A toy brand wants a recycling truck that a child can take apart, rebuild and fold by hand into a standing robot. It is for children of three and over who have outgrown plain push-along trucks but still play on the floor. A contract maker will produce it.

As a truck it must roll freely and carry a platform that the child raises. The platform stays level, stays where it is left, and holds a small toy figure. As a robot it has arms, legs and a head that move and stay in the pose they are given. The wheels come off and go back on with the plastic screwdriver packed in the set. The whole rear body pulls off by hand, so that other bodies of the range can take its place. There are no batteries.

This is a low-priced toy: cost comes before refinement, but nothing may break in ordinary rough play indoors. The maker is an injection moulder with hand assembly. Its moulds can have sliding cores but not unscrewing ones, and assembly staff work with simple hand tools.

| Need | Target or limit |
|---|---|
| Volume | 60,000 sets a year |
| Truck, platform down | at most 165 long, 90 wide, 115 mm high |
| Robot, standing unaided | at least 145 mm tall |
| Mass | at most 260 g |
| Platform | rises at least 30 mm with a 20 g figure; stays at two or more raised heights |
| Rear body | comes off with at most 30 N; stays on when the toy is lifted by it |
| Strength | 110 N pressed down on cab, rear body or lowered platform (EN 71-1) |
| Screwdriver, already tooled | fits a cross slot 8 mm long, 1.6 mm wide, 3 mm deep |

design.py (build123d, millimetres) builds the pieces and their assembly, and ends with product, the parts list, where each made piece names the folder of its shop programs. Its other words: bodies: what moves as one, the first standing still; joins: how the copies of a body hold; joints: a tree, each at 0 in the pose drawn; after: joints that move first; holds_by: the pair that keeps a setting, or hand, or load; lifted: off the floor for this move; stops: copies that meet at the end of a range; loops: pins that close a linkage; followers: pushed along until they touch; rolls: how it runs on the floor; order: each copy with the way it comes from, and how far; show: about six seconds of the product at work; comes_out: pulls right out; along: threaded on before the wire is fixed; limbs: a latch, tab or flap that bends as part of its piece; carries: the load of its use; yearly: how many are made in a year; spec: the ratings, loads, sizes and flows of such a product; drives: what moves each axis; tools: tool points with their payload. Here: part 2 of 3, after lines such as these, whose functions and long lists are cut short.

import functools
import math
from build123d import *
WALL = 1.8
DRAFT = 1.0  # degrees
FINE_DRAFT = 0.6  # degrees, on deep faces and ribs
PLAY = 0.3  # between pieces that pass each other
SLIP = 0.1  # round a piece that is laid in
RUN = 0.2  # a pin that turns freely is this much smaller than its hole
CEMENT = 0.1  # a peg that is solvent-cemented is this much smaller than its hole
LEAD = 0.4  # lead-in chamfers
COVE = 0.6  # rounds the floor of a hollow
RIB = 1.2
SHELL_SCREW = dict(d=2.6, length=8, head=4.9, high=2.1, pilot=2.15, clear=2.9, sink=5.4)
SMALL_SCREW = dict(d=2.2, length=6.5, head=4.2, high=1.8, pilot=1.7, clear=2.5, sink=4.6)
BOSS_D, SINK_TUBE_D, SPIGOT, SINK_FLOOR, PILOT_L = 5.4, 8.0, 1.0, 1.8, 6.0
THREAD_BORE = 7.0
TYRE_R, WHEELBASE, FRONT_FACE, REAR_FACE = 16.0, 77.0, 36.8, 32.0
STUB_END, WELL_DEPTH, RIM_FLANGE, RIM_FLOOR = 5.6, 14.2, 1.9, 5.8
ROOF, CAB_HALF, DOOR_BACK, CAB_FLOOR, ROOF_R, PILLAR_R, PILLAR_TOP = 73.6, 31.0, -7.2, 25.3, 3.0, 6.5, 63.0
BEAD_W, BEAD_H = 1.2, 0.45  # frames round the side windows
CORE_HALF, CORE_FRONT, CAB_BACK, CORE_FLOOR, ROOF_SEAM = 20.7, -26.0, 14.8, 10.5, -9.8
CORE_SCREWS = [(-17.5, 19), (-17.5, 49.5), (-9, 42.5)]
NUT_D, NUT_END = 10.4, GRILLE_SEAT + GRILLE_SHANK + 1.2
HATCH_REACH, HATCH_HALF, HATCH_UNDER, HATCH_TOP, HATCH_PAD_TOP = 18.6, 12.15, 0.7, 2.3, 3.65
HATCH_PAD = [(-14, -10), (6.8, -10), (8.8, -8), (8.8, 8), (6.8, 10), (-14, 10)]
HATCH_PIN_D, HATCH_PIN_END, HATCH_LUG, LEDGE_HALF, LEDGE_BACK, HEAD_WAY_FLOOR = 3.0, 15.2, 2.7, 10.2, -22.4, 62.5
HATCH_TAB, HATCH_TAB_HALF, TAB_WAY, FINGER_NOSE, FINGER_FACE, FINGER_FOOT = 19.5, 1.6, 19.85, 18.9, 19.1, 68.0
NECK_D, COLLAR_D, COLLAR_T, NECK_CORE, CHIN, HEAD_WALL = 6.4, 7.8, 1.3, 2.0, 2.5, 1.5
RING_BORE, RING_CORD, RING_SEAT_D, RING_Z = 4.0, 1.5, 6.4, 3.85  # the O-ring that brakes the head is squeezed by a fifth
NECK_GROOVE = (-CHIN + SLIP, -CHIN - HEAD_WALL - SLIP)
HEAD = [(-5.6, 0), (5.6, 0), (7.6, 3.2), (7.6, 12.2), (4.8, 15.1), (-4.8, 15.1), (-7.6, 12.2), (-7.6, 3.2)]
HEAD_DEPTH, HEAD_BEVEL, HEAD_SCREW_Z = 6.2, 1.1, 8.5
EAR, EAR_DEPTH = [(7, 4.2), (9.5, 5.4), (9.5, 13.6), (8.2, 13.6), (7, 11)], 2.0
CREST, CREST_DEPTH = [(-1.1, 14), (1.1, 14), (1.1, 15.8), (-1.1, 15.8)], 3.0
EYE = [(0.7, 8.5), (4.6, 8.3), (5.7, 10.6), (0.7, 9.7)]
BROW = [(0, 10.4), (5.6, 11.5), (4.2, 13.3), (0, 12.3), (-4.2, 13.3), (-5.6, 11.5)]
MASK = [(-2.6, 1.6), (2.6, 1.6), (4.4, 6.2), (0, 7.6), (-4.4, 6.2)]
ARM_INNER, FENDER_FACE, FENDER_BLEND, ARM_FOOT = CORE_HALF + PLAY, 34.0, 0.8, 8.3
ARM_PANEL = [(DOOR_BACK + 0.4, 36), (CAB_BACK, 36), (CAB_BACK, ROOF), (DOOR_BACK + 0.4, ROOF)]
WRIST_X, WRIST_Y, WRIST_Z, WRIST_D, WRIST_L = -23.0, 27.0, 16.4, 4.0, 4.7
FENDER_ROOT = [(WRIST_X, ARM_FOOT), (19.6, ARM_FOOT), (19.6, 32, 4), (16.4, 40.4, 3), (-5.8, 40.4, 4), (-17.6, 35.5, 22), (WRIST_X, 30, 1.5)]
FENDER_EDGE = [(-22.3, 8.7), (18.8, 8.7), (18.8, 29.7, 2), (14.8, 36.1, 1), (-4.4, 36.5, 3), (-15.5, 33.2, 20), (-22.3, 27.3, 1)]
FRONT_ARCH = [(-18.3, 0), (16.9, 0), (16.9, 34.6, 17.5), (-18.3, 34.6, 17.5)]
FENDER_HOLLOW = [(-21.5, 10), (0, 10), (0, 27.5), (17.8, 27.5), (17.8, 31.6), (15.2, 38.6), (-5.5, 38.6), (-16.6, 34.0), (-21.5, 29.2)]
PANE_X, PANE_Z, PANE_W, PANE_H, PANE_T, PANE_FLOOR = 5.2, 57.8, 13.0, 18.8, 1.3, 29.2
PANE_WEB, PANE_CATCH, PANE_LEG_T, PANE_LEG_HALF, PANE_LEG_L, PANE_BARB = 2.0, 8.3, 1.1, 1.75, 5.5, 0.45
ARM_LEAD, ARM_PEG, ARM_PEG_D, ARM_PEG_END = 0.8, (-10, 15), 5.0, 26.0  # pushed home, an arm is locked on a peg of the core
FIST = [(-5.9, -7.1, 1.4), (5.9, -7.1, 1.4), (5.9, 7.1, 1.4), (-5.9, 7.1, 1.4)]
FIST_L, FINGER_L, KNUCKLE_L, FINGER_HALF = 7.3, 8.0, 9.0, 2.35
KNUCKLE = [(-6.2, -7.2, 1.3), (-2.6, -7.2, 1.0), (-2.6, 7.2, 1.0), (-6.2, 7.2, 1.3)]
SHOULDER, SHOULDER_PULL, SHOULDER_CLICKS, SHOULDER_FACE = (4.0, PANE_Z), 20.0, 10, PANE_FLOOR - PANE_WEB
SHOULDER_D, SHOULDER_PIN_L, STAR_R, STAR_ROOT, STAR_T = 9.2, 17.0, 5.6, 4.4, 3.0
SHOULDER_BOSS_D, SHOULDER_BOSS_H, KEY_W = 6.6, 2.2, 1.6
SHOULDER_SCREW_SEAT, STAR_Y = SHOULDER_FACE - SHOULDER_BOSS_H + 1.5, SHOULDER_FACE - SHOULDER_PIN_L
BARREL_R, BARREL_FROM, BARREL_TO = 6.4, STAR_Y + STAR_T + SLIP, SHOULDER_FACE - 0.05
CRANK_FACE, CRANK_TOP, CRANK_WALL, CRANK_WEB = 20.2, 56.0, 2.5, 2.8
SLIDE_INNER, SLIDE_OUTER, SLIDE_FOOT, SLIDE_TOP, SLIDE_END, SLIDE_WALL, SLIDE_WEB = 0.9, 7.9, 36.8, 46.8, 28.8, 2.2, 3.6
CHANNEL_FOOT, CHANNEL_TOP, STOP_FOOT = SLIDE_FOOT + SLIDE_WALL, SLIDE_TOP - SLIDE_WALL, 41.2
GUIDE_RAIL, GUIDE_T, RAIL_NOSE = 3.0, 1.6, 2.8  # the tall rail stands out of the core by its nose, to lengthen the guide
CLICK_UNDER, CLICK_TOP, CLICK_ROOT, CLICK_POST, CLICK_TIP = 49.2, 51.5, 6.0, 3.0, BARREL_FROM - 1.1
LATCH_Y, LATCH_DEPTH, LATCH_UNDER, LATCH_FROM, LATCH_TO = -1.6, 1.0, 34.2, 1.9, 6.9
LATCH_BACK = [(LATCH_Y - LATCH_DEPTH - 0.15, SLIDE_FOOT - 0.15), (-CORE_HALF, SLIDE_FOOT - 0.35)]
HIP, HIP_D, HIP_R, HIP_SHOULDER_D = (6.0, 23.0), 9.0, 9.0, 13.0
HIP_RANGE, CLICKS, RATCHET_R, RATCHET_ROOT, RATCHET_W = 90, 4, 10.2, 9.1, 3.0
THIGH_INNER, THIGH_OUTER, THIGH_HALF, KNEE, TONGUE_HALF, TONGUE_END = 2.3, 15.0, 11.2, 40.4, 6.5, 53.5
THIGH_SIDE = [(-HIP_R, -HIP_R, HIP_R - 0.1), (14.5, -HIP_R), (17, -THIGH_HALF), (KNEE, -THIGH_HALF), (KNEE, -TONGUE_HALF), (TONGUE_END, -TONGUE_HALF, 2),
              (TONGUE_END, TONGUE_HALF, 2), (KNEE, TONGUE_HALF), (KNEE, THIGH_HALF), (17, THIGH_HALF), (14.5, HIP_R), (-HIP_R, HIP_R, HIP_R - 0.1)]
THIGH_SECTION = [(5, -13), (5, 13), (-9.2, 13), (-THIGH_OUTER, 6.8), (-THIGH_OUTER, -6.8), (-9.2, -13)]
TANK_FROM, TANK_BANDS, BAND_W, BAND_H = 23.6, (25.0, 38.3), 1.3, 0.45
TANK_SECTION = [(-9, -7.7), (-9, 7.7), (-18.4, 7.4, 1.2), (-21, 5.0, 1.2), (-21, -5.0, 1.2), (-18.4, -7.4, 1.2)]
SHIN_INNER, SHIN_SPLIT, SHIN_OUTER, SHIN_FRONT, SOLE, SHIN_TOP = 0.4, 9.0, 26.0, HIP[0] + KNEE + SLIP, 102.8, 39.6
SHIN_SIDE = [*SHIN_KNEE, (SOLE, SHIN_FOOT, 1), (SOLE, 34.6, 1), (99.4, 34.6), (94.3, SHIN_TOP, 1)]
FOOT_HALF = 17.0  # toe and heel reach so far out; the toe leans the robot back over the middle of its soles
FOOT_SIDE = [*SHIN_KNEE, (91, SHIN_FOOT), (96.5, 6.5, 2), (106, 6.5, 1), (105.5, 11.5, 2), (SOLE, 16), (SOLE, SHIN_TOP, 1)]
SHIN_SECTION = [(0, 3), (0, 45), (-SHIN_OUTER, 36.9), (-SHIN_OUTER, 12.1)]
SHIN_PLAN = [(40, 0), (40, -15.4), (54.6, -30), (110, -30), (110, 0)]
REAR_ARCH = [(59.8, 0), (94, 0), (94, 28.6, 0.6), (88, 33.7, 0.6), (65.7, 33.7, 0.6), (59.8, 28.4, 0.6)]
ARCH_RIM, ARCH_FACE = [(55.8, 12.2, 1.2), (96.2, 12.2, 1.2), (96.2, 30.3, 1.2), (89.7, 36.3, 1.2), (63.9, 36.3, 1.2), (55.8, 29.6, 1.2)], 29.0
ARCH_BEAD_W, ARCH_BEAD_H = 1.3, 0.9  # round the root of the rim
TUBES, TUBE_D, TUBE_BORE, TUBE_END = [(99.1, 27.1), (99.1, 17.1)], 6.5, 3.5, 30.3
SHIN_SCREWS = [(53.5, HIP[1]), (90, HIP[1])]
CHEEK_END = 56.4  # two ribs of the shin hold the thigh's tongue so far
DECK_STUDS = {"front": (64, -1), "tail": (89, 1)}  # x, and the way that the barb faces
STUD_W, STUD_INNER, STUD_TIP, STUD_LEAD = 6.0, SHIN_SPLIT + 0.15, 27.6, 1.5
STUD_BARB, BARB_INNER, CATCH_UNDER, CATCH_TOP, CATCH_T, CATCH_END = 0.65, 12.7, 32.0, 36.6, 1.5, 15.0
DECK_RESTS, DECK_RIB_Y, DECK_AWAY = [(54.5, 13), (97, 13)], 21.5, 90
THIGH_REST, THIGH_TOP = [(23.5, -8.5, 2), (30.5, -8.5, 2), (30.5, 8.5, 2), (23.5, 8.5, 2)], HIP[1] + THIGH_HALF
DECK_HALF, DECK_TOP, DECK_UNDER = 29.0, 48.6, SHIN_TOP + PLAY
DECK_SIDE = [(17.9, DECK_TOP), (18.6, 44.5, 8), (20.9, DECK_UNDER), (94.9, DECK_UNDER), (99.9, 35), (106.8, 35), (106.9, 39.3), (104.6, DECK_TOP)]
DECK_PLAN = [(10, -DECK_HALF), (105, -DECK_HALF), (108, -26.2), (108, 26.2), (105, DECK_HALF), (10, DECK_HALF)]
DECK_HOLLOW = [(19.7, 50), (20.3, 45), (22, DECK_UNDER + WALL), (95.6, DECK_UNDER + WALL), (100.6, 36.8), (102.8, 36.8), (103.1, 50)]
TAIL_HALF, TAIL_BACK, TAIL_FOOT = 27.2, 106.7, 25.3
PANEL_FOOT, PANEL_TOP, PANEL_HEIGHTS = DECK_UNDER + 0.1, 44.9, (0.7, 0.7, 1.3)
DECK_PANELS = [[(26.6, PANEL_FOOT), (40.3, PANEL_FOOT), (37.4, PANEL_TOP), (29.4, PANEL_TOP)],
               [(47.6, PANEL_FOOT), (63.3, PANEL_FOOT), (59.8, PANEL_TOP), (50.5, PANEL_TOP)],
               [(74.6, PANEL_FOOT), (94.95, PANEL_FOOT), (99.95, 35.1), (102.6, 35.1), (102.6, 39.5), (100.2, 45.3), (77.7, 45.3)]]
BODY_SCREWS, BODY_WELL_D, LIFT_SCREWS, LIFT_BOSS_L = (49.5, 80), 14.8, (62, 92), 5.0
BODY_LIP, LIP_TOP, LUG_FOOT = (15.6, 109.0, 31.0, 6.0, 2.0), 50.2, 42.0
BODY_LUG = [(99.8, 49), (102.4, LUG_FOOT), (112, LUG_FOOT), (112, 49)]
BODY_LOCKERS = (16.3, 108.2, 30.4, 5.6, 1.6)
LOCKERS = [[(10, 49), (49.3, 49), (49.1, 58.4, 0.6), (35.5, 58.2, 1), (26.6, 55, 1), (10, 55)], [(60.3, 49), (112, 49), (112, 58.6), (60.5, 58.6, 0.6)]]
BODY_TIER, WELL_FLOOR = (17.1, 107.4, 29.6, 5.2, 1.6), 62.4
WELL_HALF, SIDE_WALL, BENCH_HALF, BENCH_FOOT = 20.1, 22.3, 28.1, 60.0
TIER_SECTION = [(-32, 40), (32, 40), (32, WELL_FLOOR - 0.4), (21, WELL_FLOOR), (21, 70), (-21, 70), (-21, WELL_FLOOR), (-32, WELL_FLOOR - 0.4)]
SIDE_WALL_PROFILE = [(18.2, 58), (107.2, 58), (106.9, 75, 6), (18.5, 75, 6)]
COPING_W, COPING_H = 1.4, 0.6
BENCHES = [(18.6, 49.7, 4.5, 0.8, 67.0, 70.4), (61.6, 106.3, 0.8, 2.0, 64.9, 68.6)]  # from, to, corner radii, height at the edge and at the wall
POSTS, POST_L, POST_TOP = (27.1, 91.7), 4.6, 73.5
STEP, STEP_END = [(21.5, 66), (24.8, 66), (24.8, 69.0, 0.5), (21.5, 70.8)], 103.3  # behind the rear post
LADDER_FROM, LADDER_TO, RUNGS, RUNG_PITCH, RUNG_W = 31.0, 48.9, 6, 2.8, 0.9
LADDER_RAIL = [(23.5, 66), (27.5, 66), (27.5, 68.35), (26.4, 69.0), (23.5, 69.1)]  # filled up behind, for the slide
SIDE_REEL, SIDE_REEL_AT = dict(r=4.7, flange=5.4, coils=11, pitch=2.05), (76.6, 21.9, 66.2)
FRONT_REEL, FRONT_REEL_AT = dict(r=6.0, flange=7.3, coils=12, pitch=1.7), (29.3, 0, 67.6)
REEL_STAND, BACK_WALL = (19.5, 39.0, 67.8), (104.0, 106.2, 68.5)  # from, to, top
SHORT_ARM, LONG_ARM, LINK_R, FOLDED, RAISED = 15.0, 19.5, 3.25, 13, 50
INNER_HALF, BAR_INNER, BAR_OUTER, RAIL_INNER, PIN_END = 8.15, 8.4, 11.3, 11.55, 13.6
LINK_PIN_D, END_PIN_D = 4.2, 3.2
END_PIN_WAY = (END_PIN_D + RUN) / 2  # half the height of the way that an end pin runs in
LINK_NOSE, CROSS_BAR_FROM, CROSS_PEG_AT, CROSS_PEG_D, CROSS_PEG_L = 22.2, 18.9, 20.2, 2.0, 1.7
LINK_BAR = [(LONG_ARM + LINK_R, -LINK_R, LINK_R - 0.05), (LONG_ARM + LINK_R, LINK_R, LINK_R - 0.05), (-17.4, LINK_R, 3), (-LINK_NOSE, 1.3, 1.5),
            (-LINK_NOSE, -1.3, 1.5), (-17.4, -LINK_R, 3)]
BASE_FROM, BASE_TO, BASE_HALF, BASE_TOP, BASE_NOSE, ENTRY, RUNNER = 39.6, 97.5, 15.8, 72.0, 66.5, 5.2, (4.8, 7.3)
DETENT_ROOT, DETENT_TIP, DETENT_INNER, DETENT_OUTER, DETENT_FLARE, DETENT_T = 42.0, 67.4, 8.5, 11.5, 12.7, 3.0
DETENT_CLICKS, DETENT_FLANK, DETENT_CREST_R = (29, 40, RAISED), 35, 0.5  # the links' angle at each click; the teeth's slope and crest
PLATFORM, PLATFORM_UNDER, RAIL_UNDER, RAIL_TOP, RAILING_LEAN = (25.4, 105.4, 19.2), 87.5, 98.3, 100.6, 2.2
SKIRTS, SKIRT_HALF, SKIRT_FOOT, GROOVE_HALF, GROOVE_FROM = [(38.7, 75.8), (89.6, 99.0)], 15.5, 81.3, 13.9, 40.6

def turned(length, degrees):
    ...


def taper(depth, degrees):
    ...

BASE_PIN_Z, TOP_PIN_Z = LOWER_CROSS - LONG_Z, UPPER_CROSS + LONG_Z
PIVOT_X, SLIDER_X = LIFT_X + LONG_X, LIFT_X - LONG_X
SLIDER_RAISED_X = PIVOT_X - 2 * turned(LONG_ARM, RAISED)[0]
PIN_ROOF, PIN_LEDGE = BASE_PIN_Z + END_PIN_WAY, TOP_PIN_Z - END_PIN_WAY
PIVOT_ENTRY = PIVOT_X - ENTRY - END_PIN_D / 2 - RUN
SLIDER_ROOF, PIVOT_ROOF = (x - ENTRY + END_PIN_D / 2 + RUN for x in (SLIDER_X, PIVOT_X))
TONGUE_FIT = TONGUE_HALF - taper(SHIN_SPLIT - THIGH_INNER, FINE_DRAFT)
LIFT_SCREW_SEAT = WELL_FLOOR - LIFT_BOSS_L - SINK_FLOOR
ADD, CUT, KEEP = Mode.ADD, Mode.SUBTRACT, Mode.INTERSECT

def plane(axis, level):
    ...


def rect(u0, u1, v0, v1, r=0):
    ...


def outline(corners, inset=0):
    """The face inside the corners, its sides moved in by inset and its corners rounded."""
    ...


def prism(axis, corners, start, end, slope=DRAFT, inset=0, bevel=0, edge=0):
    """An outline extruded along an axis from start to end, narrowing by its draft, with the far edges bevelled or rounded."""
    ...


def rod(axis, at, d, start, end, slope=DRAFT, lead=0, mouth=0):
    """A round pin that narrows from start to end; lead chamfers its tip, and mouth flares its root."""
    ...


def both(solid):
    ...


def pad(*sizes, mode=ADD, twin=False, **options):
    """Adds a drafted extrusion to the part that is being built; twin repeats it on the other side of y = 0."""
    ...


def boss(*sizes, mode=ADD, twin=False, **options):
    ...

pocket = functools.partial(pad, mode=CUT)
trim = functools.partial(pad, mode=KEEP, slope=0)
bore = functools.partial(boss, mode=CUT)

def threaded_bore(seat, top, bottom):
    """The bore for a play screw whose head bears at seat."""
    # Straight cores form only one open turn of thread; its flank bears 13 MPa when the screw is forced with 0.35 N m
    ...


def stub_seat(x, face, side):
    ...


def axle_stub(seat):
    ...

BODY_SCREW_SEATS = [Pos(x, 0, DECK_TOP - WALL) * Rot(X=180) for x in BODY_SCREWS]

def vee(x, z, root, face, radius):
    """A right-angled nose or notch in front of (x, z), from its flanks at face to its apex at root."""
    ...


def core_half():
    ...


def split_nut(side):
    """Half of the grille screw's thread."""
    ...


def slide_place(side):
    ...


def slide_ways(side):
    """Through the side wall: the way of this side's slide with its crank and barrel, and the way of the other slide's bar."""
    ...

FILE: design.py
def latch_way(side):
    """The latch's back and nose are formed from outside, through the slide's way."""
    blade = [*LATCH_BACK, (-CORE_HALF, CHANNEL_FOOT), (LATCH_Y, CHANNEL_FOOT - 0.3), (LATCH_Y, SLIDE_FOOT - 0.1)]
    return slide_place(side) * prism("X", blade, LATCH_FROM - 0.1, LATCH_TO + 0.1, 0)


def slide_guide(side):
    """Two channels side by side. The tall rail guides this side's slide and stops it when it is out, the low rail guides the other's tail."""
    inner, outer, foot, top = SLIDE_INNER - SLIP, SLIDE_OUTER + SLIP, SLIDE_FOOT - SLIP, SLIDE_TOP + SLIP
    under, tall, low = CHANNEL_FOOT + SLIP, CHANNEL_TOP - SLIP, STOP_FOOT - SLIP
    section = [(-outer - GUIDE_T, foot - GUIDE_T), (inner, foot - GUIDE_T), (inner, under), (GUIDE_RAIL, under), (GUIDE_RAIL, tall), (inner, tall), (inner, top),
               (-inner, top), (-inner, low), (-GUIDE_RAIL, low), (-GUIDE_RAIL, under), (-inner, under), (-inner, foot), (-outer, foot), (-outer, top), (-outer - GUIDE_T, top)]
    # A springy latch under the slide clicks into its bar at each end of the stroke
    tip = LATCH_Y + LATCH_DEPTH + 0.4
    latch = [(-CORE_HALF, LATCH_UNDER - 0.25), (tip, LATCH_UNDER), (tip, SLIDE_FOOT - 0.4), (LATCH_Y, SLIDE_FOOT + LATCH_DEPTH, 0.5), *LATCH_BACK]
    add([*slide_ways(side), latch_way(side)], mode=CUT)
    with Locations(slide_place(side)):
        pad("Y", section, -CORE_HALF, 0, FINE_DRAFT)
        pad("Y", rect(-inner, GUIDE_RAIL, under, tall), -CORE_HALF, -CORE_HALF - RAIL_NOSE, 0)
        pad("Y", rect(outer, outer + GUIDE_T, foot, top), -CORE_HALF, -BARREL_FROM, FINE_DRAFT)
        add(prism("X", latch, 0, outer, 0) & prism("Y", rect(LATCH_FROM, LATCH_TO, 30, 40), -CORE_HALF, 0, FINE_DRAFT))


def make_core_left():
    with BuildPart() as core:
        add(core_half())
        split_nut(-1)
        slide_guide(-1)
        for at in (HIP, *CORE_SCREWS):
            bore("Y", at, SHELL_SCREW["sink"] + 0.4, -CORE_HALF, -SPIGOT - SINK_FLOOR, FINE_DRAFT)
            bore("Y", at, BOSS_D + PLAY, 0, -SPIGOT)
            bore("Y", at, SHELL_SCREW["clear"], 0, -5, 0)
    return core.part


def make_core_right():
    with BuildPart() as core:
        add(mirror(core_half(), Plane.XZ, mode=Mode.PRIVATE))
        split_nut(1)
        slide_guide(1)
        for at in (HIP, *CORE_SCREWS):
            boss("Y", at, BOSS_D, 0, -SPIGOT, lead=0.3)
            bore("Y", at, SHELL_SCREW["sink"] + 0.4, CORE_HALF, PILOT_L, FINE_DRAFT)
            bore("Y", at, SHELL_SCREW["pilot"], -SPIGOT, PILOT_L, FINE_DRAFT, mouth=0.3)
    return core.part


# Hatch and head


def make_hatch():
    with BuildPart() as hatch:
        pad("Z", rect(-HATCH_REACH, HATCH_REACH, -HATCH_HALF, HATCH_HALF, 1), HATCH_UNDER, HATCH_TOP, edge=0.3)
        pad("Z", rect(-HATCH_TAB, HATCH_TAB, -HATCH_TAB_HALF, HATCH_TAB_HALF), HATCH_UNDER, HATCH_TOP - 0.4, edge=0.2)
        pad("Z", HATCH_PAD, HATCH_TOP, HATCH_PAD_TOP, 42)
        pocket("Z", HATCH_PAD, HATCH_UNDER, HATCH_PAD_TOP - 1.6, 42, 0.9)
        # Pins, on lugs under the plate
        pad("Z", rect(-2.2, 2.2, HATCH_HALF - 2.0, HATCH_HALF - 0.02), HATCH_UNDER + 0.3, -1.8, twin=True)
        boss("Y", (0, 0), HATCH_PIN_D - RUN, HATCH_HALF - 1, HATCH_PIN_END, 0, lead=0.3, twin=True)
        # Collared neck
        boss("Z", (0, 0), COLLAR_D + 0.2, HATCH_TOP, NECK_GROOVE[0])
        boss("Z", (0, 0), NECK_D - RUN, *NECK_GROOVE, 0)
        boss("Z", (0, 0), COLLAR_D, NECK_GROOVE[1], NECK_GROOVE[1] - COLLAR_T, lead=0.3)
        tip = -CHIN - RING_Z - 0.9
        boss("Z", (0, 0), RING_BORE, NECK_GROOVE[1] - COLLAR_T, tip, 0, lead=0.1)
        bore("Z", (0, 0), NECK_CORE, tip, HATCH_PAD_TOP - 1.6, FINE_DRAFT)
    return hatch.part


def make_o_ring():
    with BuildPart() as ring:
        Torus((RING_BORE + RING_CORD) / 2, RING_CORD / 2)
    return ring.part


def head_room(way):
    return prism("X", HEAD, 0, way * (HEAD_DEPTH - HEAD_WALL), inset=HEAD_WALL, edge=COVE)


def head_half(way):
    """The front (-1) or back (1) of the head"""
    with BuildPart() as half:
        pad("X", HEAD, 0, way * HEAD_DEPTH, bevel=HEAD_BEVEL)
        pad("X", EAR, 0, way * EAR_DEPTH, 3, twin=True)
        pad("X", CREST, 0, way * CREST_DEPTH, 3)
        add(head_room(way), mode=CUT)
        bore("Z", (0, 0), NECK_D, -1, HEAD_WALL + 0.5, 0)
        pad("X", rect(-4.5, 4.5, RING_Z - 0.75, RING_Z + 2.8), way * (HEAD_DEPTH - 1), 0)
        bore("Z", (0, 0), RING_SEAT_D, RING_Z - 1, RING_Z + 1.15, 0)
    return half.part


def make_head_front():
    with BuildPart() as face:
        add(head_half(-1))
        pad("X", BROW, 0.2 - HEAD_DEPTH, -HEAD_DEPTH - 0.5, 10)
        pad("X", MASK, 0.2 - HEAD_DEPTH, -HEAD_DEPTH - 0.6, 20)
        pocket("X", EYE, -HEAD_DEPTH - 1, 0.4 - HEAD_DEPTH, twin=True)
        boss("X", (0, HEAD_SCREW_Z), SMALL_SCREW["head"] + 0.2, 1 - HEAD_DEPTH, SPIGOT, lead=0.3)
        bore("X", (0, HEAD_SCREW_Z), SMALL_SCREW["pilot"], SPIGOT, HEAD_WALL - HEAD_DEPTH, 0, mouth=0.3)
    return face.part


def make_head_back():
    with BuildPart() as back:
        add(head_half(1))
        boss("X", (0, HEAD_SCREW_Z), SMALL_SCREW["sink"] + 2.4, HEAD_DEPTH - 1, 0)
        bore("X", (0, HEAD_SCREW_Z), SMALL_SCREW["sink"] + 0.1, HEAD_DEPTH, SPIGOT + HEAD_WALL)
        bore("X", (0, HEAD_SCREW_Z), SMALL_SCREW["head"] + 0.2, 0, SPIGOT, 0)
        bore("X", (0, HEAD_SCREW_Z), SMALL_SCREW["clear"], 0, HEAD_DEPTH, 0)
    return back.part


# Arms

PANE = rect(PANE_X - PANE_W / 2, PANE_X + PANE_W / 2, PANE_Z - PANE_H / 2, PANE_Z + PANE_H / 2, 1.0)


def arm_rooms():
    """The hollows of the upper arm and of the forearm, open toward the body, and the hole for the core's peg"""
    wheel_house = prism("Y", FRONT_ARCH, -FENDER_FACE, -ARM_INNER + 1, FINE_DRAFT, -1.6)
    return [prism("Y", ARM_PANEL, -ARM_INNER, -PANE_FLOOR, FINE_DRAFT, WALL - 0.1),
            prism("Y", FENDER_HOLLOW, -ARM_INNER, -CAB_HALF, FINE_DRAFT) - wheel_house,
            rod("Y", ARM_PEG, ARM_PEG_D, -ARM_INNER, WELL_DEPTH - FRONT_FACE, 0, mouth=0.5)]


@functools.cache
def arm_shell():
    with BuildPart() as arm:
        pad("Y", ARM_PANEL, -ARM_INNER, -CAB_HALF, FINE_DRAFT)
        fillet(arm.faces().sort_by(Axis.Y)[0].edges().sort_by(Axis.Z)[-1], ROOF_R)
        fillet([e for e in arm.edges() if e.center().Y < -22 and e.center().Z > 40 and abs(e.tangent_at(0.5).X) < 0.5], 0.7)
        # The edges that pass the cab have a lead-in
        front, root = ARM_PANEL[0][0], ARM_INNER + ARM_LEAD
        pocket("Z", [(front + ARM_LEAD, -ARM_INNER), (front - 1, -ARM_INNER), (front - 1, -root - 1)], 30, ROOF + 1, 0)
        pad("Y", FENDER_ROOT, -root, -ARM_INNER, 45)
        pad("Y", FENDER_ROOT, -root, -CAB_HALF, FINE_DRAFT)
        loft([plane("Y", -CAB_HALF) * outline(FENDER_ROOT, taper(CAB_HALF - root, FINE_DRAFT)), plane("Y", -FENDER_FACE) * outline(FENDER_EDGE)], ruled=True)
        fillet(arm.faces().sort_by(Axis.Y)[0].edges(), FENDER_BLEND)
        pocket("Y", FRONT_ARCH, -FENDER_FACE - 1, WELL_DEPTH - FRONT_FACE, FINE_DRAFT, -0.1)
        add(arm_rooms(), mode=CUT)
        # Framed recess of the pane
        pad("Y", PANE, -CAB_HALF + 0.5, -CAB_HALF - BEAD_H, 0, -BEAD_W, edge=0.3)
        pad("Y", PANE, -PANE_FLOOR - 0.5, -SHOULDER_FACE, 0, -1.5)
        pocket("Y", PANE, -CAB_HALF - 1, -PANE_FLOOR, 0)
        # A slot and a lip for each of the pane's hooks, which are pressed free from inside the arm
        for way in (-1, 1):
            catch = PANE_Z + way * PANE_CATCH
            pad("Y", rect(PANE_X - 3.5, PANE_X + 3.5, catch, catch + way * 1.5), 0.1 - PANE_FLOOR, PANE_LEG_L - PANE_FLOOR, FINE_DRAFT)
            pocket("Y", rect(PANE_X - PANE_LEG_HALF - PLAY, PANE_X + PANE_LEG_HALF + PLAY, catch - way * 1.8, catch + way * 0.03), -PANE_FLOOR, -SHOULDER_FACE, 0)
        # Keyed boss for the shoulder pin, its screw sunk behind the pane
        top = SHOULDER_BOSS_H - SHOULDER_FACE
        boss("Y", SHOULDER, SHOULDER_BOSS_D, -SHOULDER_FACE, top, lead=0.3)
        pad("Y", rect(SHOULDER[0] - KEY_W / 2, SHOULDER[0] + KEY_W / 2, SHOULDER[1] - 4.4, SHOULDER[1] + 4.4), -SHOULDER_FACE, top - 0.4)
        bore("Y", SHOULDER, SMALL_SCREW["sink"], -PANE_FLOOR, -SHOULDER_SCREW_SEAT, 0)
        bore("Y", SHOULDER, SMALL_SCREW["clear"], -PANE_FLOOR, top, 0)
        # Socket of the fist
        pad("Y", rect(WRIST_X + 1, WRIST_X + 4, WRIST_Z - 3.2, WRIST_Z + 3.2), -CAB_HALF - 0.2, 3.2 - WRIST_Y, FINE_DRAFT)
        bore("X", (-WRIST_Y, WRIST_Z), WRIST_D, WRIST_X, WRIST_X + 6, 0, mouth=0.2)
    return arm.part


def make_arm_left():
    with BuildPart() as arm:
        add(arm_shell())
        axle_stub(stub_seat(0, FRONT_FACE, -1))
    return arm.part


def make_arm_right():
    with BuildPart() as arm:
        add(mirror(arm_shell(), Plane.XZ, mode=Mode.PRIVATE))
        axle_stub(stub_seat(0, FRONT_FACE, 1))
    return arm.part


def make_arm_window():
    with BuildPart() as pane:
        pad("Z", rect(-PANE_H / 2, PANE_H / 2, -PANE_W / 2, PANE_W / 2, 1.0), 0, PANE_T, inset=SLIP)
        for way in (-1, 1):
            face, catch = way * (PANE_CATCH - SLIP), -PANE_LEG_L - SLIP
            pad("Z", rect(face - way * PANE_LEG_T, face, -PANE_LEG_HALF, PANE_LEG_HALF), 0, catch - 1.5, FINE_DRAFT)
            tip, back = way * (PANE_CATCH + PANE_BARB), face - way * 0.3
            barb = [(back, catch), (tip, catch), (tip, catch - 0.3), (back, catch - 1.5)]
            pad("Y", barb, 0.1 - PANE_LEG_HALF, PANE_LEG_HALF - 0.1, 0)
    return pane.part


def star_notches():
    notch = prism("Z", vee(0, 0, STAR_ROOT, STAR_R + 0.3, 0.3), -0.5, STAR_T, 0)
    return [Rot(Z=360 * k / SHOULDER_CLICKS) * notch for k in range(SHOULDER_CLICKS)]


def make_shoulder_pin():
    """Stands on its star-shaped head, with the keyed cup for the arm's boss on top"""
    length, r, cup = SHOULDER_PIN_L, (SHOULDER_D - RUN) / 2, SHOULDER_PIN_L - SHOULDER_BOSS_H
    section = [(0, 0), (STAR_R, 0), (STAR_R, STAR_T - 0.02), (r, STAR_T), (r, length - 0.2), (r - 0.2, length), (0, length)]
    with BuildPart() as pin:
        revolve(Plane.XZ * outline(section), Axis.Z)
        add(star_notches(), mode=CUT)
        bore("Z", (0, 0), SHOULDER_BOSS_D + RUN, length, cup, 0)
        pocket("Z", rect(-6, 6, -(KEY_W + SLIP) / 2, (KEY_W + SLIP) / 2), length, cup + 0.3, 0)
        bore("Z", (0, 0), 2 * (r - WALL), 0, cup - PILOT_L, FINE_DRAFT)
        bore("Z", (0, 0), SMALL_SCREW["pilot"], cup, cup - PILOT_L, 0, mouth=0.3)
    return pin.part


def slide_channel():
    """The channel for the guide's rails; a rib half closes its tail, as a stop"""
    front, stop, tail = -CRANK_FACE - 1, SHOULDER_PULL, SLIDE_END + 1
    side = [(front, CHANNEL_FOOT), (tail, CHANNEL_FOOT), (tail, CHANNEL_TOP), (stop + SLIDE_WALL, CHANNEL_TOP), (stop + SLIDE_WALL, STOP_FOOT), (stop, STOP_FOOT),
            (stop, CHANNEL_TOP), (front, CHANNEL_TOP)]
    return prism("X", side, SLIDE_INNER, SLIDE_OUTER - SLIDE_WEB, FINE_DRAFT, -0.02)

def make_shoulder_slide():
    """A channel bar with two notches for the core's latch, a crank up to the barrel, and a finger that clicks in the pin's star"""
    z, post, notch = SHOULDER[1], CLICK_ROOT + CLICK_POST, [(-LATCH_DEPTH, 0), (0, LATCH_DEPTH, 0.3), (LATCH_DEPTH, 0)]
    notches = [(y + c[0], SLIDE_FOOT + c[1], *c[2:]) for y in (LATCH_Y, LATCH_Y + SHOULDER_PULL) for c in notch]
    side = [(-CRANK_FACE, SLIDE_FOOT, 0.6), *notches, (SLIDE_END, SLIDE_FOOT, 0.6), (SLIDE_END, SLIDE_TOP - 1), (SLIDE_END - 3.5, SLIDE_TOP),
            (post, SLIDE_TOP, 1), (post, CLICK_TOP, 2), (-CLICK_TIP, CLICK_TOP), (-CLICK_TIP, CLICK_UNDER), (CLICK_ROOT, CLICK_UNDER, 1), (CLICK_ROOT, SLIDE_TOP, 1),
            (-BARREL_FROM, SLIDE_TOP, 1), (-BARREL_FROM, CRANK_TOP), (-CRANK_FACE, CRANK_TOP)]
    with BuildPart() as slide:
        pad("X", side, SLIDE_INNER, SLIDE_OUTER, FINE_DRAFT)
        add(slide_channel(), mode=CUT)
        pocket("X", rect(CRANK_WALL - CRANK_FACE, -BARREL_FROM - CRANK_WALL, SLIDE_TOP - 0.4, z, 0.6), SLIDE_OUTER, SLIDE_INNER + CRANK_WEB)
        gusset = [(SLIDE_INNER, CLICK_UNDER - 0.1), (SLIDE_INNER, z - 4), (-4.5, z - 4)]
        add(prism("Y", gusset, -30, 0, 0) & prism("X", rect(-CRANK_FACE, -BARREL_FROM, SLIDE_TOP, z), SLIDE_INNER, -8, FINE_DRAFT))
        ends = rect(-BARREL_TO, -BARREL_FROM, z - 8, z + 8)
        length = prism("X", ends, SLIDE_INNER, 8, FINE_DRAFT) + prism("X", ends, SLIDE_INNER, -8, FINE_DRAFT)
        add(prism("Y", rect(-BARREL_R, BARREL_R, z - BARREL_R, z + BARREL_R, BARREL_R - SLIDE_INNER), -30, 0, 0) & length)
        bore("Y", (0, z), SHOULDER_D, -BARREL_FROM, -BARREL_TO, -FINE_DRAFT)
        half = z - STAR_ROOT - CLICK_TOP
        nose = [(half, CLICK_UNDER), (half, CLICK_TOP), (0, z - STAR_ROOT, 0.5), (-half, CLICK_TOP), (-half, CLICK_TOP - 1), (SLIDE_INNER, CLICK_UNDER)]
        pad("Y", nose, -CLICK_TIP, -STAR_Y, 0)
    return slide.part


def make_fist():
    with BuildPart() as fist:
        pad("X", FIST, 0, -FIST_L, 1.5, edge=0.6)
        pad("X", rect(-3, 6.15, -FINGER_HALF, FINGER_HALF), 0, -FINGER_L, edge=0.35)
        pad("X", KNUCKLE, 0, -KNUCKLE_L, edge=0.7)
        pocket("X", FIST, 0, WALL - FIST_L, 1.5, 1.6, edge=COVE)
        boss("X", (0, 0), WRIST_D + 0.3, 1 - FIST_L, 0)
        boss("X", (0, 0), WRIST_D - CEMENT, 0, WRIST_L, 0, lead=0.3)
    return fist.part


# Legs


def thigh_body(inset):
    with BuildPart() as body:
        pad("Y", THIGH_SIDE, -THIGH_INNER, -THIGH_OUTER - 1, FINE_DRAFT, inset)
        trim("X", THIGH_SECTION, -12, 60, inset=inset)
        add(prism("X", TANK_SECTION, 20, 45, 0, inset) & prism("Y", rect(TANK_FROM, KNEE - 0.1, -12, 12), -11, -23, DRAFT, inset))
    return body.part


def ratchet():
    """A notched rim round the hip. It is the same either way up, so that one thigh serves both sides"""
    span = HIP_RANGE + 14
    with BuildPart() as rim:
        boss("Y", (0, 0), 2 * RATCHET_R, -THIGH_INNER, -THIGH_INNER - RATCHET_W, FINE_DRAFT)
        bore("Y", (0, 0), 2 * HIP_R - WALL, 0, -THIGH_OUTER, 0)
        pocket("Y", [(0, 0), turned(20, span - 180), (20, -20), (20, 20), turned(20, 180 - span)], 0, -THIGH_OUTER, 0)
        notch = prism("Y", vee(0, 0, RATCHET_ROOT, RATCHET_R + 0.5, 0.3), 0, -THIGH_OUTER, 0)
        add([Rot(Y=k * HIP_RANGE / CLICKS) * notch for k in range(-CLICKS, CLICKS + 1)], mode=CUT)
    return rim.part


def make_thigh():
    with BuildPart() as thigh:
        add(thigh_body(0))
        for x in TANK_BANDS:
            add(prism("X", TANK_SECTION, 20, 45, 0, -BAND_H) & prism("Y", rect(x - BAND_W / 2, x + BAND_W / 2, -12, 12), -11, -23, FINE_DRAFT))
        add(thigh_body(WALL), mode=CUT)
        # Ratchet and hub
        add(ratchet())
        boss("Y", (0, 0), HIP_D + 2.6, 1 - THIGH_OUTER, -SLIP, FINE_DRAFT)
        bore("Y", (0, 0), HIP_D, -THIGH_OUTER, 0, FINE_DRAFT, mouth=0.3)
        bore("Y", (SHIN_SCREWS[0][0] - HIP[0], 0), BOSS_D + PLAY, -THIGH_OUTER, -10, 0)
    return thigh.part


def shin_body(inset):
    wheel_well = prism("Y", REAR_ARCH, -ARCH_FACE - 1, WELL_DEPTH - REAR_FACE + inset, FINE_DRAFT, -inset - 0.1)
    with BuildPart() as body:
        pad("Y", SHIN_SIDE, -SHIN_SPLIT, -SHIN_OUTER - 1, FINE_DRAFT, inset)
        trim("X", SHIN_SECTION, 40, 110, inset=inset)
        trim("Z", SHIN_PLAN, 0, 50, inset=inset)
        if not inset:
            fillet([e for e in body.edges() if e.center().Y < -SHIN_SPLIT - 4 and e.center().X < 60 and e.length > 5], 0.7)
            pad("Y", ARCH_RIM, 6 - SHIN_OUTER, -SHIN_OUTER - ARCH_BEAD_H, DRAFT, -ARCH_BEAD_W - 0.1, edge=0.8)
            pad("Y", ARCH_RIM, 1 - SHIN_OUTER, -ARCH_FACE, 2, bevel=0.8)
        pad("Y", FOOT_SIDE, -SHIN_SPLIT, inset - FOOT_HALF, FINE_DRAFT, inset)
        add(wheel_well, mode=CUT)
    return body.part


def tongue_way(half, end):
    """The way of the thigh's tongue through the shin's front"""
    return prism("Y", rect(SHIN_FRONT - 1, SHIN_FRONT + WALL + 0.5, HIP[1] - half, HIP[1] + half), -SHIN_SPLIT, end, FINE_DRAFT)


def shin_openings():
    """The way of the tongue, which fits it closely, and a flared slot for each of the deck's studs"""
    ways = [tongue_way(TONGUE_FIT, -THIGH_OUTER - SLIP)]
    for x, way in DECK_STUDS.values():
        back, front, outer = x - way * (STUD_W / 2 + SLIP), x + way * (STUD_W / 2 + STUD_BARB + 0.2), STUD_INNER + STUD_W + 0.15
        slot = [(back, SHIN_TOP - 3), (back, SHIN_TOP - 0.8), (back - way * 1.8, SHIN_TOP + 1), (front + way * 1.8, SHIN_TOP + 1), (front, SHIN_TOP - 0.8), (front, SHIN_TOP - 3)]
        end = [(0, SHIN_TOP - 4), (-outer, SHIN_TOP - 4), (-outer, SHIN_TOP - 0.8), (-outer - 2.8, SHIN_TOP + 2), (0, SHIN_TOP + 2)]
        ways.append(prism("Y", slot, -SHIN_SPLIT, -20, FINE_DRAFT, -0.04) & prism("X", end, x - 8, x + 8, 0))
    return ways


@functools.cache
def shin_shell():
    with BuildPart() as shin:
        add(shin_body(0))
        add(shin_body(WALL), mode=CUT)
        for at in TUBES:
            boss("Y", at, TUBE_D, 0.5 - SHIN_OUTER, -TUBE_END, lead=0.7)
            bore("Y", at, TUBE_BORE, -TUBE_END, -SHIN_OUTER, mouth=0.2)
        # Screw bosses; the first stops short of the cover, so that its screw clamps the thigh on its shoulder
        boss("Y", SHIN_SCREWS[0], BOSS_D + 1.8, 1 - SHIN_OUTER, -THIGH_OUTER, FINE_DRAFT)
        for at, root, short in zip(SHIN_SCREWS, (WALL - SHIN_OUTER, WELL_DEPTH - REAR_FACE + WALL), (RUN, 0)):
            boss("Y", at, BOSS_D + 0.2, root - 0.5, SPIGOT - SHIN_SPLIT - short, FINE_DRAFT, lead=0.3)
            bore("Y", at, SHELL_SCREW["pilot"], SPIGOT - SHIN_SPLIT - short, root, FINE_DRAFT, mouth=0.3)
        # Bulkheads that back the deck's studs, and cheeks that the thigh's tongue is wedged between
        back = STUD_W / 2 + SLIP + taper(STUD_W, FINE_DRAFT)
        ribs = [rect(x - way * back, x - way * (back + RIB), 0, 45) for x, way in DECK_STUDS.values()]
        ribs += [rect(SHIN_FRONT, CHEEK_END, HIP[1] + way * TONGUE_FIT, HIP[1] + way * (TONGUE_FIT + RIB)) for way in (-1, 1)]
        room = shin_body(1.0)
        for rib in ribs:
            add(prism("Y", rib, -SHIN_SPLIT, -SHIN_OUTER, -FINE_DRAFT) & room)
        add(shin_openings(), mode=CUT)
    return shin.part


def make_shin_left():
    with BuildPart() as shin:
        add(shin_shell())
        axle_stub(stub_seat(WHEELBASE, REAR_FACE, -1))
    return shin.part


def make_shin_right():
    with BuildPart() as shin:
        add(mirror(shin_shell(), Plane.XZ, mode=Mode.PRIVATE))
        axle_stub(stub_seat(WHEELBASE, REAR_FACE, 1))
    return shin.part


def shin_cover_rooms():
    return [prism("Y", FOOT_SIDE, -SHIN_SPLIT, -SHIN_INNER - WALL, FINE_DRAFT, WALL, edge=COVE), tongue_way(TONGUE_HALF + 0.15, -SHIN_INNER - WALL)]


def deck_catch(x, way):
    """Where the blade that catches a stud stands, along x"""
    face = x + way * (STUD_W / 2 + 0.05)
    return face, face + way * CATCH_T


def make_shin_cover_left():
    """The inner half of the shin"""
    with BuildPart() as cover:
        pad("Y", FOOT_SIDE, -SHIN_SPLIT, -SHIN_INNER, FINE_DRAFT, edge=0.5)
        add(shin_cover_rooms(), mode=CUT)
        # The first screw's tube reaches into the thigh's tongue, and presses its wall on the shin
        for at, end in zip(SHIN_SCREWS, (WALL - THIGH_OUTER, -SHIN_SPLIT)):
            boss("Y", at, SINK_TUBE_D + 0.2, -SHIN_INNER - 1, end, FINE_DRAFT)
            bore("Y", at, SHELL_SCREW["sink"] + 0.2, -SHIN_INNER, SPIGOT + SINK_FLOOR - SHIN_SPLIT)
            bore("Y", at, BOSS_D + PLAY, end, SPIGOT - SHIN_SPLIT, FINE_DRAFT)
            bore("Y", at, SHELL_SCREW["clear"], -SHIN_SPLIT, 0, 0)
        # Two springy blades catch the barbs of the deck's studs
        for stud in DECK_STUDS.values():
            pad("Y", rect(*deck_catch(*stud), CATCH_UNDER, CATCH_TOP, 0.3), -CATCH_END, -SHIN_INNER - 1, -FINE_DRAFT)
    return cover.part


def make_shin_cover_right():
    with BuildPart() as cover:
        add(mirror(make_shin_cover_left(), Plane.XZ, mode=Mode.PRIVATE))
    return cover.part


# Deck and equipment body


def deck_room():
    return prism("Y", DECK_HOLLOW, -DECK_HALF, DECK_HALF, 0) & prism("Z", rect(0, 120, WALL - DECK_HALF, DECK_HALF - WALL), 50, 30)


def heel_way():
    """The recess for the heels in the deck's underside"""
    return prism("Z", rect(90, SOLE + PLAY + 0.05, -FOOT_HALF - 0.5, FOOT_HALF + 0.5), 34, DECK_UNDER, FINE_DRAFT)


def stud_plan(x):
    return rect(x - STUD_W / 2, x + STUD_W / 2, STUD_INNER, STUD_INNER + STUD_W)


def barb_windows():
    """The barb of each stud is formed through a window in the deck's floor"""
    windows = []
    for x, way in DECK_STUDS.values():
        side = [(2.4, DECK_UNDER + 3), (2.2, CATCH_UNDER - 1.2), (STUD_BARB, CATCH_UNDER - 1.2), (STUD_BARB, CATCH_UNDER + 0.2 - STUD_BARB), (-0.1, CATCH_UNDER + 0.3), (-0.25, DECK_UNDER + 3)]
        window = prism("Y", [(x + way * (STUD_W / 2 + out), z) for out, z in side], 0, 20, 0)
        windows += both(window & prism("Z", rect(0, 120, BARB_INNER, STUD_INNER + STUD_W + 0.2), STUD_TIP, DECK_TOP, -FINE_DRAFT))
    return windows


def deck_hollows():
    """Inside the rest and the studs, open to the tray"""
    studs = [core for x, _ in DECK_STUDS.values() for core in both(prism("Z", stud_plan(x), DECK_UNDER + 3, STUD_TIP + 2.2, FINE_DRAFT, 1.6))]
    return [prism("Z", THIGH_REST, DECK_UNDER + 3, THIGH_TOP + 1.5, inset=1.5), *studs]


def make_deck():
    with BuildPart() as deck:
        pad("Y", DECK_SIDE, -DECK_HALF - 1, DECK_HALF + 1, 0)
        trim("Z", DECK_PLAN, 30, 50)
        pad("Z", rect(SOLE + PLAY, TAIL_BACK, -TAIL_HALF, TAIL_HALF, 0.8), 36, TAIL_FOOT, edge=0.5)
        for panel, high in zip(DECK_PANELS, PANEL_HEIGHTS):
            pad("Y", panel, DECK_HALF, DECK_HALF + high, 0, bevel=0.45, twin=True)
        add(deck_room(), mode=CUT)
        add(prism("Z", rect(92, SOLE + 2, -FOOT_HALF - 2.4, FOOT_HALF + 2.4), 35, DECK_UNDER + WALL) & deck_room())
        add(heel_way(), mode=CUT)
        # The tail plate is thinned from the front, so that it clears the heels as it comes down
        pocket("Z", rect(SOLE - 1, TAIL_BACK - WALL - 0.1, WALL - TAIL_HALF, TAIL_HALF - WALL), TAIL_FOOT, 34, inset=0.2)
        # Ribs along the tray and across it through the wells; rests on both ends of the shins, and on the thighs
        ribs = [rect(0, 120, y - RIB / 2, y + RIB / 2) for y in (-DECK_RIB_Y, DECK_RIB_Y)] + [rect(x - RIB / 2, x + RIB / 2, -40, 40) for x in BODY_SCREWS]
        for rib in ribs:
            add(prism("Z", rib, DECK_TOP - 0.6, 30, -FINE_DRAFT) & deck_room())
        for at in DECK_RESTS:
            boss("Z", at, 5, DECK_UNDER, SHIN_TOP, 0, twin=True)
        pad("Z", THIGH_REST, DECK_UNDER + 1, THIGH_TOP, edge=0.5)
        # Four stout, pointed studs go into the shins; the barbs of the front pair face forward, and those of the tail pair back
        for x, way in DECK_STUDS.values():
            pad("Z", stud_plan(x), DECK_UNDER + 1, STUD_TIP, FINE_DRAFT, bevel=STUD_LEAD, twin=True)
            barb = [(-0.5, CATCH_UNDER + 0.5), (STUD_BARB, CATCH_UNDER + 0.5), (STUD_BARB, CATCH_UNDER - 0.9), (-0.5, STUD_TIP + STUD_LEAD - 0.2)]
            pad("Y", [(x + way * (STUD_W / 2 + out), z) for out, z in barb], BARB_INNER, STUD_INNER + STUD_W - 0.2, 0, twin=True)
        add(barb_windows() + deck_hollows(), mode=CUT)
        # Wells for the two play screws, which are driven from below
        for x in BODY_SCREWS:
            boss("Z", (x, 0), BODY_WELL_D + 2 * WALL, DECK_UNDER + 1, DECK_TOP)
            bore("Z", (x, 0), BODY_WELL_D, DECK_UNDER, DECK_TOP - WALL)
            bore("Z", (x, 0), THREAD_BORE, DECK_UNDER, DECK_TOP, 0)
    return deck.part


def tier(front, back, half, front_r, back_r):
    return [(front, -half, front_r), (back, -half, back_r), (back, half, back_r), (front, half, front_r)]


def bench_slope(bench, lift, inner=WELL_HALF - 1, outer=BENCH_HALF + 1):
    """The section under a bench's sloping top, raised by lift."""
    edge, wall = bench[4:]
    height = lambda y: edge + lift + (wall - edge) * (BENCH_HALF - y) / (BENCH_HALF - SIDE_WALL)
    return [(inner, BENCH_FOOT - 1), (outer, BENCH_FOOT - 1), (outer, height(outer)), (inner, height(inner))]


def bench_block(bench, inset):
    start, end, front_r, back_r = bench[:4]
    with BuildPart() as block:
        pad("Z", [(start, WELL_HALF + 0.3), (end, WELL_HALF + 0.3), (end - 0.15, BENCH_HALF, back_r), (start + 0.15, BENCH_HALF, front_r)], BENCH_FOOT, 75, inset=inset)
        trim("X", bench_slope(bench, -1.15 * inset), 0, 120)
        if not inset:
            fillet([e for e in block.faces().sort_by(Axis.Z)[-1].edges() if e.center().Y > WELL_HALF + 1], 0.5)
    return block.part


def reel(r, flange, coils, pitch, start, arc):
    """The upper part of a hose reel about the X axis."""
    half = coils * pitch / 2
    with BuildPart() as drum:
        with BuildSketch(Plane.XY.rotated((start, 0, 0))):
            with BuildLine():
                for x in (k * pitch - half for k in range(coils)):
                    SagittaArc((x, r - 0.2), (x + pitch, r - 0.2), 0.5)
                Polyline((half, r - 0.2), (half + 0.1, flange), (half + 1.1, flange), (half + 1.6, 0), (-half - 1.6, 0),
                         (-half - 1.1, flange), (-half - 0.1, flange), (-half, r - 0.2))
            make_face()
        revolve(axis=Axis.X, revolution_arc=arc)
    return drum.part


@functools.cache
def body_room():
    """The hollow under the equipment body"""
    with BuildPart() as room:
        pad("Z", tier(*BODY_TIER), DECK_TOP, WELL_FLOOR - WALL, inset=WALL)
        for bench in BENCHES:
            add(both(bench_block(bench, WALL)))
        for x in POSTS:
            pad("Z", rect(x + 1.5, x + POST_L - 1.5, SIDE_WALL + 0.4, BENCH_HALF - 2.2, 0.4), BENCH_FOOT, POST_TOP - WALL, FINE_DRAFT, twin=True)
        x, y, z = SIDE_REEL_AT
        pad("Z", rect(x - 10.5, x + 10.5, SIDE_WALL + 0.1, y + 3.3), BENCH_FOOT, z + 1.4, twin=True)
        pad("Z", rect(*REEL_STAND[:2], -WELL_HALF, WELL_HALF), BENCH_FOOT, REEL_STAND[2] - WALL, inset=WALL)
        x, _, z = FRONT_REEL_AT
        pad("Z", rect(x - 4.1, x + 4.1, -9.6, 9.6), BENCH_FOOT, z + 4, edge=3.6)
    return room.part


def lug_room():
    """The lug at the tail reaches down round the deck."""
    return prism("Z", rect(90, 107.3, -DECK_HALF - 0.4, DECK_HALF + 0.4), LUG_FOOT, DECK_TOP)


def make_equipment_body():
    with BuildPart() as body:
        pad("Z", tier(*BODY_LIP), LUG_FOOT, LIP_TOP, FINE_DRAFT, bevel=0.4)
        add(prism("Z", rect(0, 120, -40, 40), 30, DECK_TOP, 0) - prism("Y", BODY_LUG, -40, 40, 0), mode=CUT)
        add(lug_room(), mode=CUT)
        lockers = prism("Z", tier(*BODY_LOCKERS), DECK_TOP, 60)
        add([lockers & prism("Y", door, -40, 40, 0) for door in LOCKERS])
        pad("Z", tier(*BODY_TIER), DECK_TOP, WELL_FLOOR, edge=1.1)
        trim("X", TIER_SECTION, 0, 120)
        # Side walls of the well, with a coping, and the benches outside them
        with BuildPart(mode=Mode.PRIVATE) as wall:
            pad("Y", SIDE_WALL_PROFILE, WELL_HALF - 1, SIDE_WALL + COPING_H, 0, edge=0.4)
            pocket("Y", SIDE_WALL_PROFILE, SIDE_WALL + COPING_H, SIDE_WALL, 0, COPING_W)
            trim("Z", rect(0, 120, WELL_HALF, 30), BENCH_FOOT, 76, slope=FINE_DRAFT)
        add(both(wall.part))
        for bench in BENCHES:
            add(both(bench_block(bench, 0)))
        for x in POSTS:
            pad("Y", rect(x, x + POST_L, BENCH_FOOT + 2.5, POST_TOP, 0.9), SIDE_WALL - 1, BENCH_HALF - 0.15, edge=0.6, twin=True)
        pad("X", STEP, POSTS[1] + POST_L - 1, STEP_END, 0, twin=True)
        # Ladders on the front benches
        pad("X", bench_slope(BENCHES[0], 1.0, SIDE_WALL - 0.5, SIDE_WALL + 0.8), LADDER_FROM, LADDER_TO, 0, twin=True)
        pad("X", LADDER_RAIL, LADDER_FROM, LADDER_TO, 0, twin=True)
        for x in (LADDER_TO - 1.9 - k * RUNG_PITCH for k in range(RUNGS)):
            pad("X", bench_slope(BENCHES[0], 0.7, SIDE_WALL, BENCH_HALF - 1.4), x, x + RUNG_W, 0, twin=True)
        # Hose reels
        add(both(Pos(SIDE_REEL_AT) * reel(**SIDE_REEL, start=-20, arc=115)))
        pad("Z", rect(*REEL_STAND[:2], -WELL_HALF - 1, WELL_HALF + 1), BENCH_FOOT, REEL_STAND[2], edge=0.6)
        add(Pos(FRONT_REEL_AT) * Rot(Z=90) * reel(**FRONT_REEL, start=-12, arc=204))
        pad("Z", rect(*BACK_WALL[:2], -WELL_HALF - 1, WELL_HALF + 1), BENCH_FOOT, BACK_WALL[2], edge=0.6)
        add(body_room(), mode=CUT)
        # Two posts reach up into the lift's base, and fill the way that its pivot pins came in by
        keeper = rect(PIVOT_ENTRY + SLIP, PIVOT_X - END_PIN_WAY, RAIL_INNER + 0.15, GROOVE_HALF - SLIP)
        pad("Z", keeper, PIN_ROOF - SLIP, WELL_FLOOR - 1, -FINE_DRAFT, twin=True)
        # Nuts for the two play screws, and sockets in which the lift's base is screwed down from below
        for x, seat in zip(BODY_SCREWS, BODY_SCREW_SEATS):
            boss("Z", (x, 0), NUT_D + 0.4, WELL_FLOOR - 1, DECK_TOP)
            threaded_bore(seat, 0, -17)
        for x in LIFT_SCREWS:
            boss("Z", (x, 0), BOSS_D + 3.6, WELL_FLOOR - 1, LIFT_SCREW_SEAT)
            bore("Z", (x, 0), BOSS_D + PLAY, WELL_FLOOR, WELL_FLOOR - LIFT_BOSS_L, mouth=LEAD)
            bore("Z", (x, 0), SHELL_SCREW["clear"], WELL_FLOOR, LIFT_SCREW_SEAT, 0)
    return body.part


# Scissor lift: a link lies along x, with its crossing at the origin and its long arm toward +x


def make_inner_link():
    ends = rect(-SHORT_ARM - LINK_R, LONG_ARM + LINK_R, -LINK_R, LINK_R, LINK_R - 0.05)
    with BuildPart() as link:
        pad("Y", ends, -INNER_HALF, INNER_HALF, 0)
        trim("X", [(-INNER_HALF, 0), (0.1 - INNER_HALF, -5), (INNER_HALF - 0.1, -5), (INNER_HALF, 0), (INNER_HALF - 0.1, 5), (0.1 - INNER_HALF, 5)], -30, 30)
        for way in (-1, 1):
            for start, end in ((-SHORT_ARM, -0.6), (0.6, LONG_ARM)):
                pocket("Z", rect(start, end, 1.6 - INNER_HALF, INNER_HALF - 1.6, 0.8), way * LINK_R, way * WALL / 2, 2)
        for x in (-SHORT_ARM, 0, LONG_ARM):
            boss("Y", (x, 0), LINK_PIN_D - RUN, INNER_HALF - 0.5, BAR_OUTER, 0, lead=0.3, twin=True)
        boss("Y", (LONG_ARM, 0), END_PIN_D, BAR_OUTER, PIN_END, 0, lead=0.3, twin=True)
    return link.part


def outer_bar(side):
    with BuildPart() as bar:
        pad("Y", LINK_BAR, side * BAR_INNER, side * BAR_OUTER, 0, edge=0.3)
        boss("Y", (LONG_ARM, 0), END_PIN_D, side * BAR_OUTER, side * PIN_END, 0, lead=0.3)
        for x in (-SHORT_ARM, 0):
            bore("Y", (x, 0), LINK_PIN_D, side * BAR_INNER, side * BAR_OUTER, 0, mouth=0.2)
    return bar.part


def make_link_frame():
    with BuildPart() as frame:
        add(outer_bar(-1))
        add(prism("Y", LINK_BAR, -BAR_INNER, BAR_INNER, FINE_DRAFT) & prism("Y", rect(-30, -CROSS_BAR_FROM, -5, 5), -BAR_INNER, BAR_INNER, FINE_DRAFT))
        boss("Y", (-CROSS_PEG_AT, 0), CROSS_PEG_D - CEMENT, BAR_INNER, BAR_INNER + CROSS_PEG_L - SLIP, 0, lead=0.2)
    return frame.part


def make_link_bar():
    with BuildPart() as bar:
        add(outer_bar(1))
        bore("Y", (-CROSS_PEG_AT, 0), CROSS_PEG_D, BAR_INNER, BAR_INNER + CROSS_PEG_L, 0)
    return bar.part


def pin_grooves():
    """The end pins run under solid roofs, in grooves that are open below and end at the slider's top stop and the pivot's seat"""
    ends = (SLIDER_ROOF - PLAY, SLIDER_RAISED_X + END_PIN_D / 2 + 0.02), (PIVOT_ENTRY, PIVOT_X + END_PIN_D / 2 + 0.05)
    return [groove for end in ends for groove in both(prism("Z", rect(*end, DETENT_OUTER, GROOVE_HALF), PIN_ROOF, WELL_FLOOR, -FINE_DRAFT))]


def detent_underside():
    under = BASE_NOSE - DETENT_T
    return [(DETENT_ROOT - 1, under), (SLIDER_X, under), (DETENT_TIP, under + 0.7)]


def lift_detent():
    """A springy tongue under the slider, with a tooth between each two of its rests. Both flanks are ramps that don't lock"""
    rests = [PIVOT_X - 2 * turned(LONG_ARM, angle)[0] for angle in (FOLDED, *DETENT_CLICKS)]
    run, rise = turned(1, DETENT_FLANK)
    foot = ((LINK_PIN_D - RUN) / 2 + 0.03 - run * (BASE_PIN_Z - BASE_NOSE)) / rise
    teeth = []
    for start, end in zip(rests, rests[1:]):
        high = taper((end - start) / 2 - foot, DETENT_FLANK)
        teeth += [(start + foot, BASE_NOSE), ((start + end) / 2, BASE_NOSE + high, DETENT_CREST_R), (end - foot, BASE_NOSE)]
    side = [(DETENT_ROOT - 1, BASE_NOSE), *teeth, (DETENT_TIP, BASE_NOSE), *detent_underside()[::-1]]
    plan = [(BASE_FROM, DETENT_INNER), (DETENT_TIP + 1, DETENT_INNER), (DETENT_TIP + 1, DETENT_OUTER + 0.2), (SLIDER_ROOF - 0.5, DETENT_OUTER + 0.2),
            (SLIDER_ROOF - 3, DETENT_FLARE), (BASE_FROM, DETENT_FLARE)]
    return prism("Y", side, 0, 20, 0) & prism("Z", plan, BASE_NOSE - DETENT_T, BASE_TOP, FINE_DRAFT)


def make_lift_base():
    """The pins drop in ahead of their roofs and are pushed back; then two posts of the body lock the pivot in"""
    rib, floor, runner = SLIDER_RAISED_X + LINK_R, WELL_FLOOR + WALL, BASE_PIN_Z - LINK_R - SLIP
    side = [(BASE_FROM - 1, 60), (BASE_FROM - 1, BASE_NOSE), (DETENT_ROOT + 2, BASE_NOSE), (SLIDER_ROOF, BASE_TOP, 2), (BASE_TO + 1, BASE_TOP), (BASE_TO + 1, 60)]
    with BuildPart() as base:
        pad("Z", rect(BASE_FROM, BASE_TO, -BASE_HALF, BASE_HALF, 0.8), WELL_FLOOR, BASE_TOP, FINE_DRAFT, edge=0.4)
        trim("Y", side, -20, 20)
        # The channel for the links, which is wider where the walls carry no roof
        inner, outer = RAIL_INNER + SLIP, GROOVE_HALF
        wall = [(DETENT_ROOT, outer), (SLIDER_ROOF, outer), (SLIDER_ROOF, inner), (rib + WALL, inner), (rib + WALL, outer),
                (PIVOT_ENTRY - WALL, outer), (PIVOT_ENTRY - WALL, inner), (BASE_TO + 1, inner)]
        pocket("Z", wall + [(x, -y) for x, y in wall[::-1]], BASE_TOP + 0.1, floor, FINE_DRAFT)
        pocket("Z", rect(PIVOT_ENTRY, PIVOT_ROOF, RAIL_INNER, GROOVE_HALF), PIN_ROOF, BASE_TOP + 1, -FINE_DRAFT, twin=True)
        pad("Z", rect(rib, rib + WALL, -outer, outer), WELL_FLOOR + 1, BASE_NOSE)
        # The links' round ends bear on runners, which take the load off their pins
        pad("Z", rect(DETENT_ROOT - 1, rib + 1, *RUNNER), WELL_FLOOR + 1, runner, twin=True)
        pad("Z", rect(PIVOT_X - ENTRY - 1, PIVOT_X + 2, BAR_INNER, RAIL_INNER + 0.5), WELL_FLOOR + 1, runner, twin=True)
        pocket("Z", rect(DETENT_ROOT + SLIP, DETENT_TIP + 1.5, RUNNER[1], GROOVE_HALF - SLIP), WELL_FLOOR, runner, 0, twin=True)
        add(both(lift_detent()))
        add(pin_grooves(), mode=CUT)
        for x in LIFT_SCREWS:
            boss("Z", (x, 0), BOSS_D, WELL_FLOOR, WELL_FLOOR - LIFT_BOSS_L, lead=0.3)
            bore("Z", (x, 0), SHELL_SCREW["pilot"], WELL_FLOOR - LIFT_BOSS_L, floor + 0.1, FINE_DRAFT, mouth=0.3)
    return base.part


def railing(inset, top, foot):
    """A slice of the leaning railing's outside, or with an inset, of its inside."""
    start, end, half = PLATFORM
    return prism("Z", rect(start, end, -half, half, 1.2), top, foot, RAILING_LEAN, inset - taper(top - RAIL_UNDER, RAILING_LEAN))
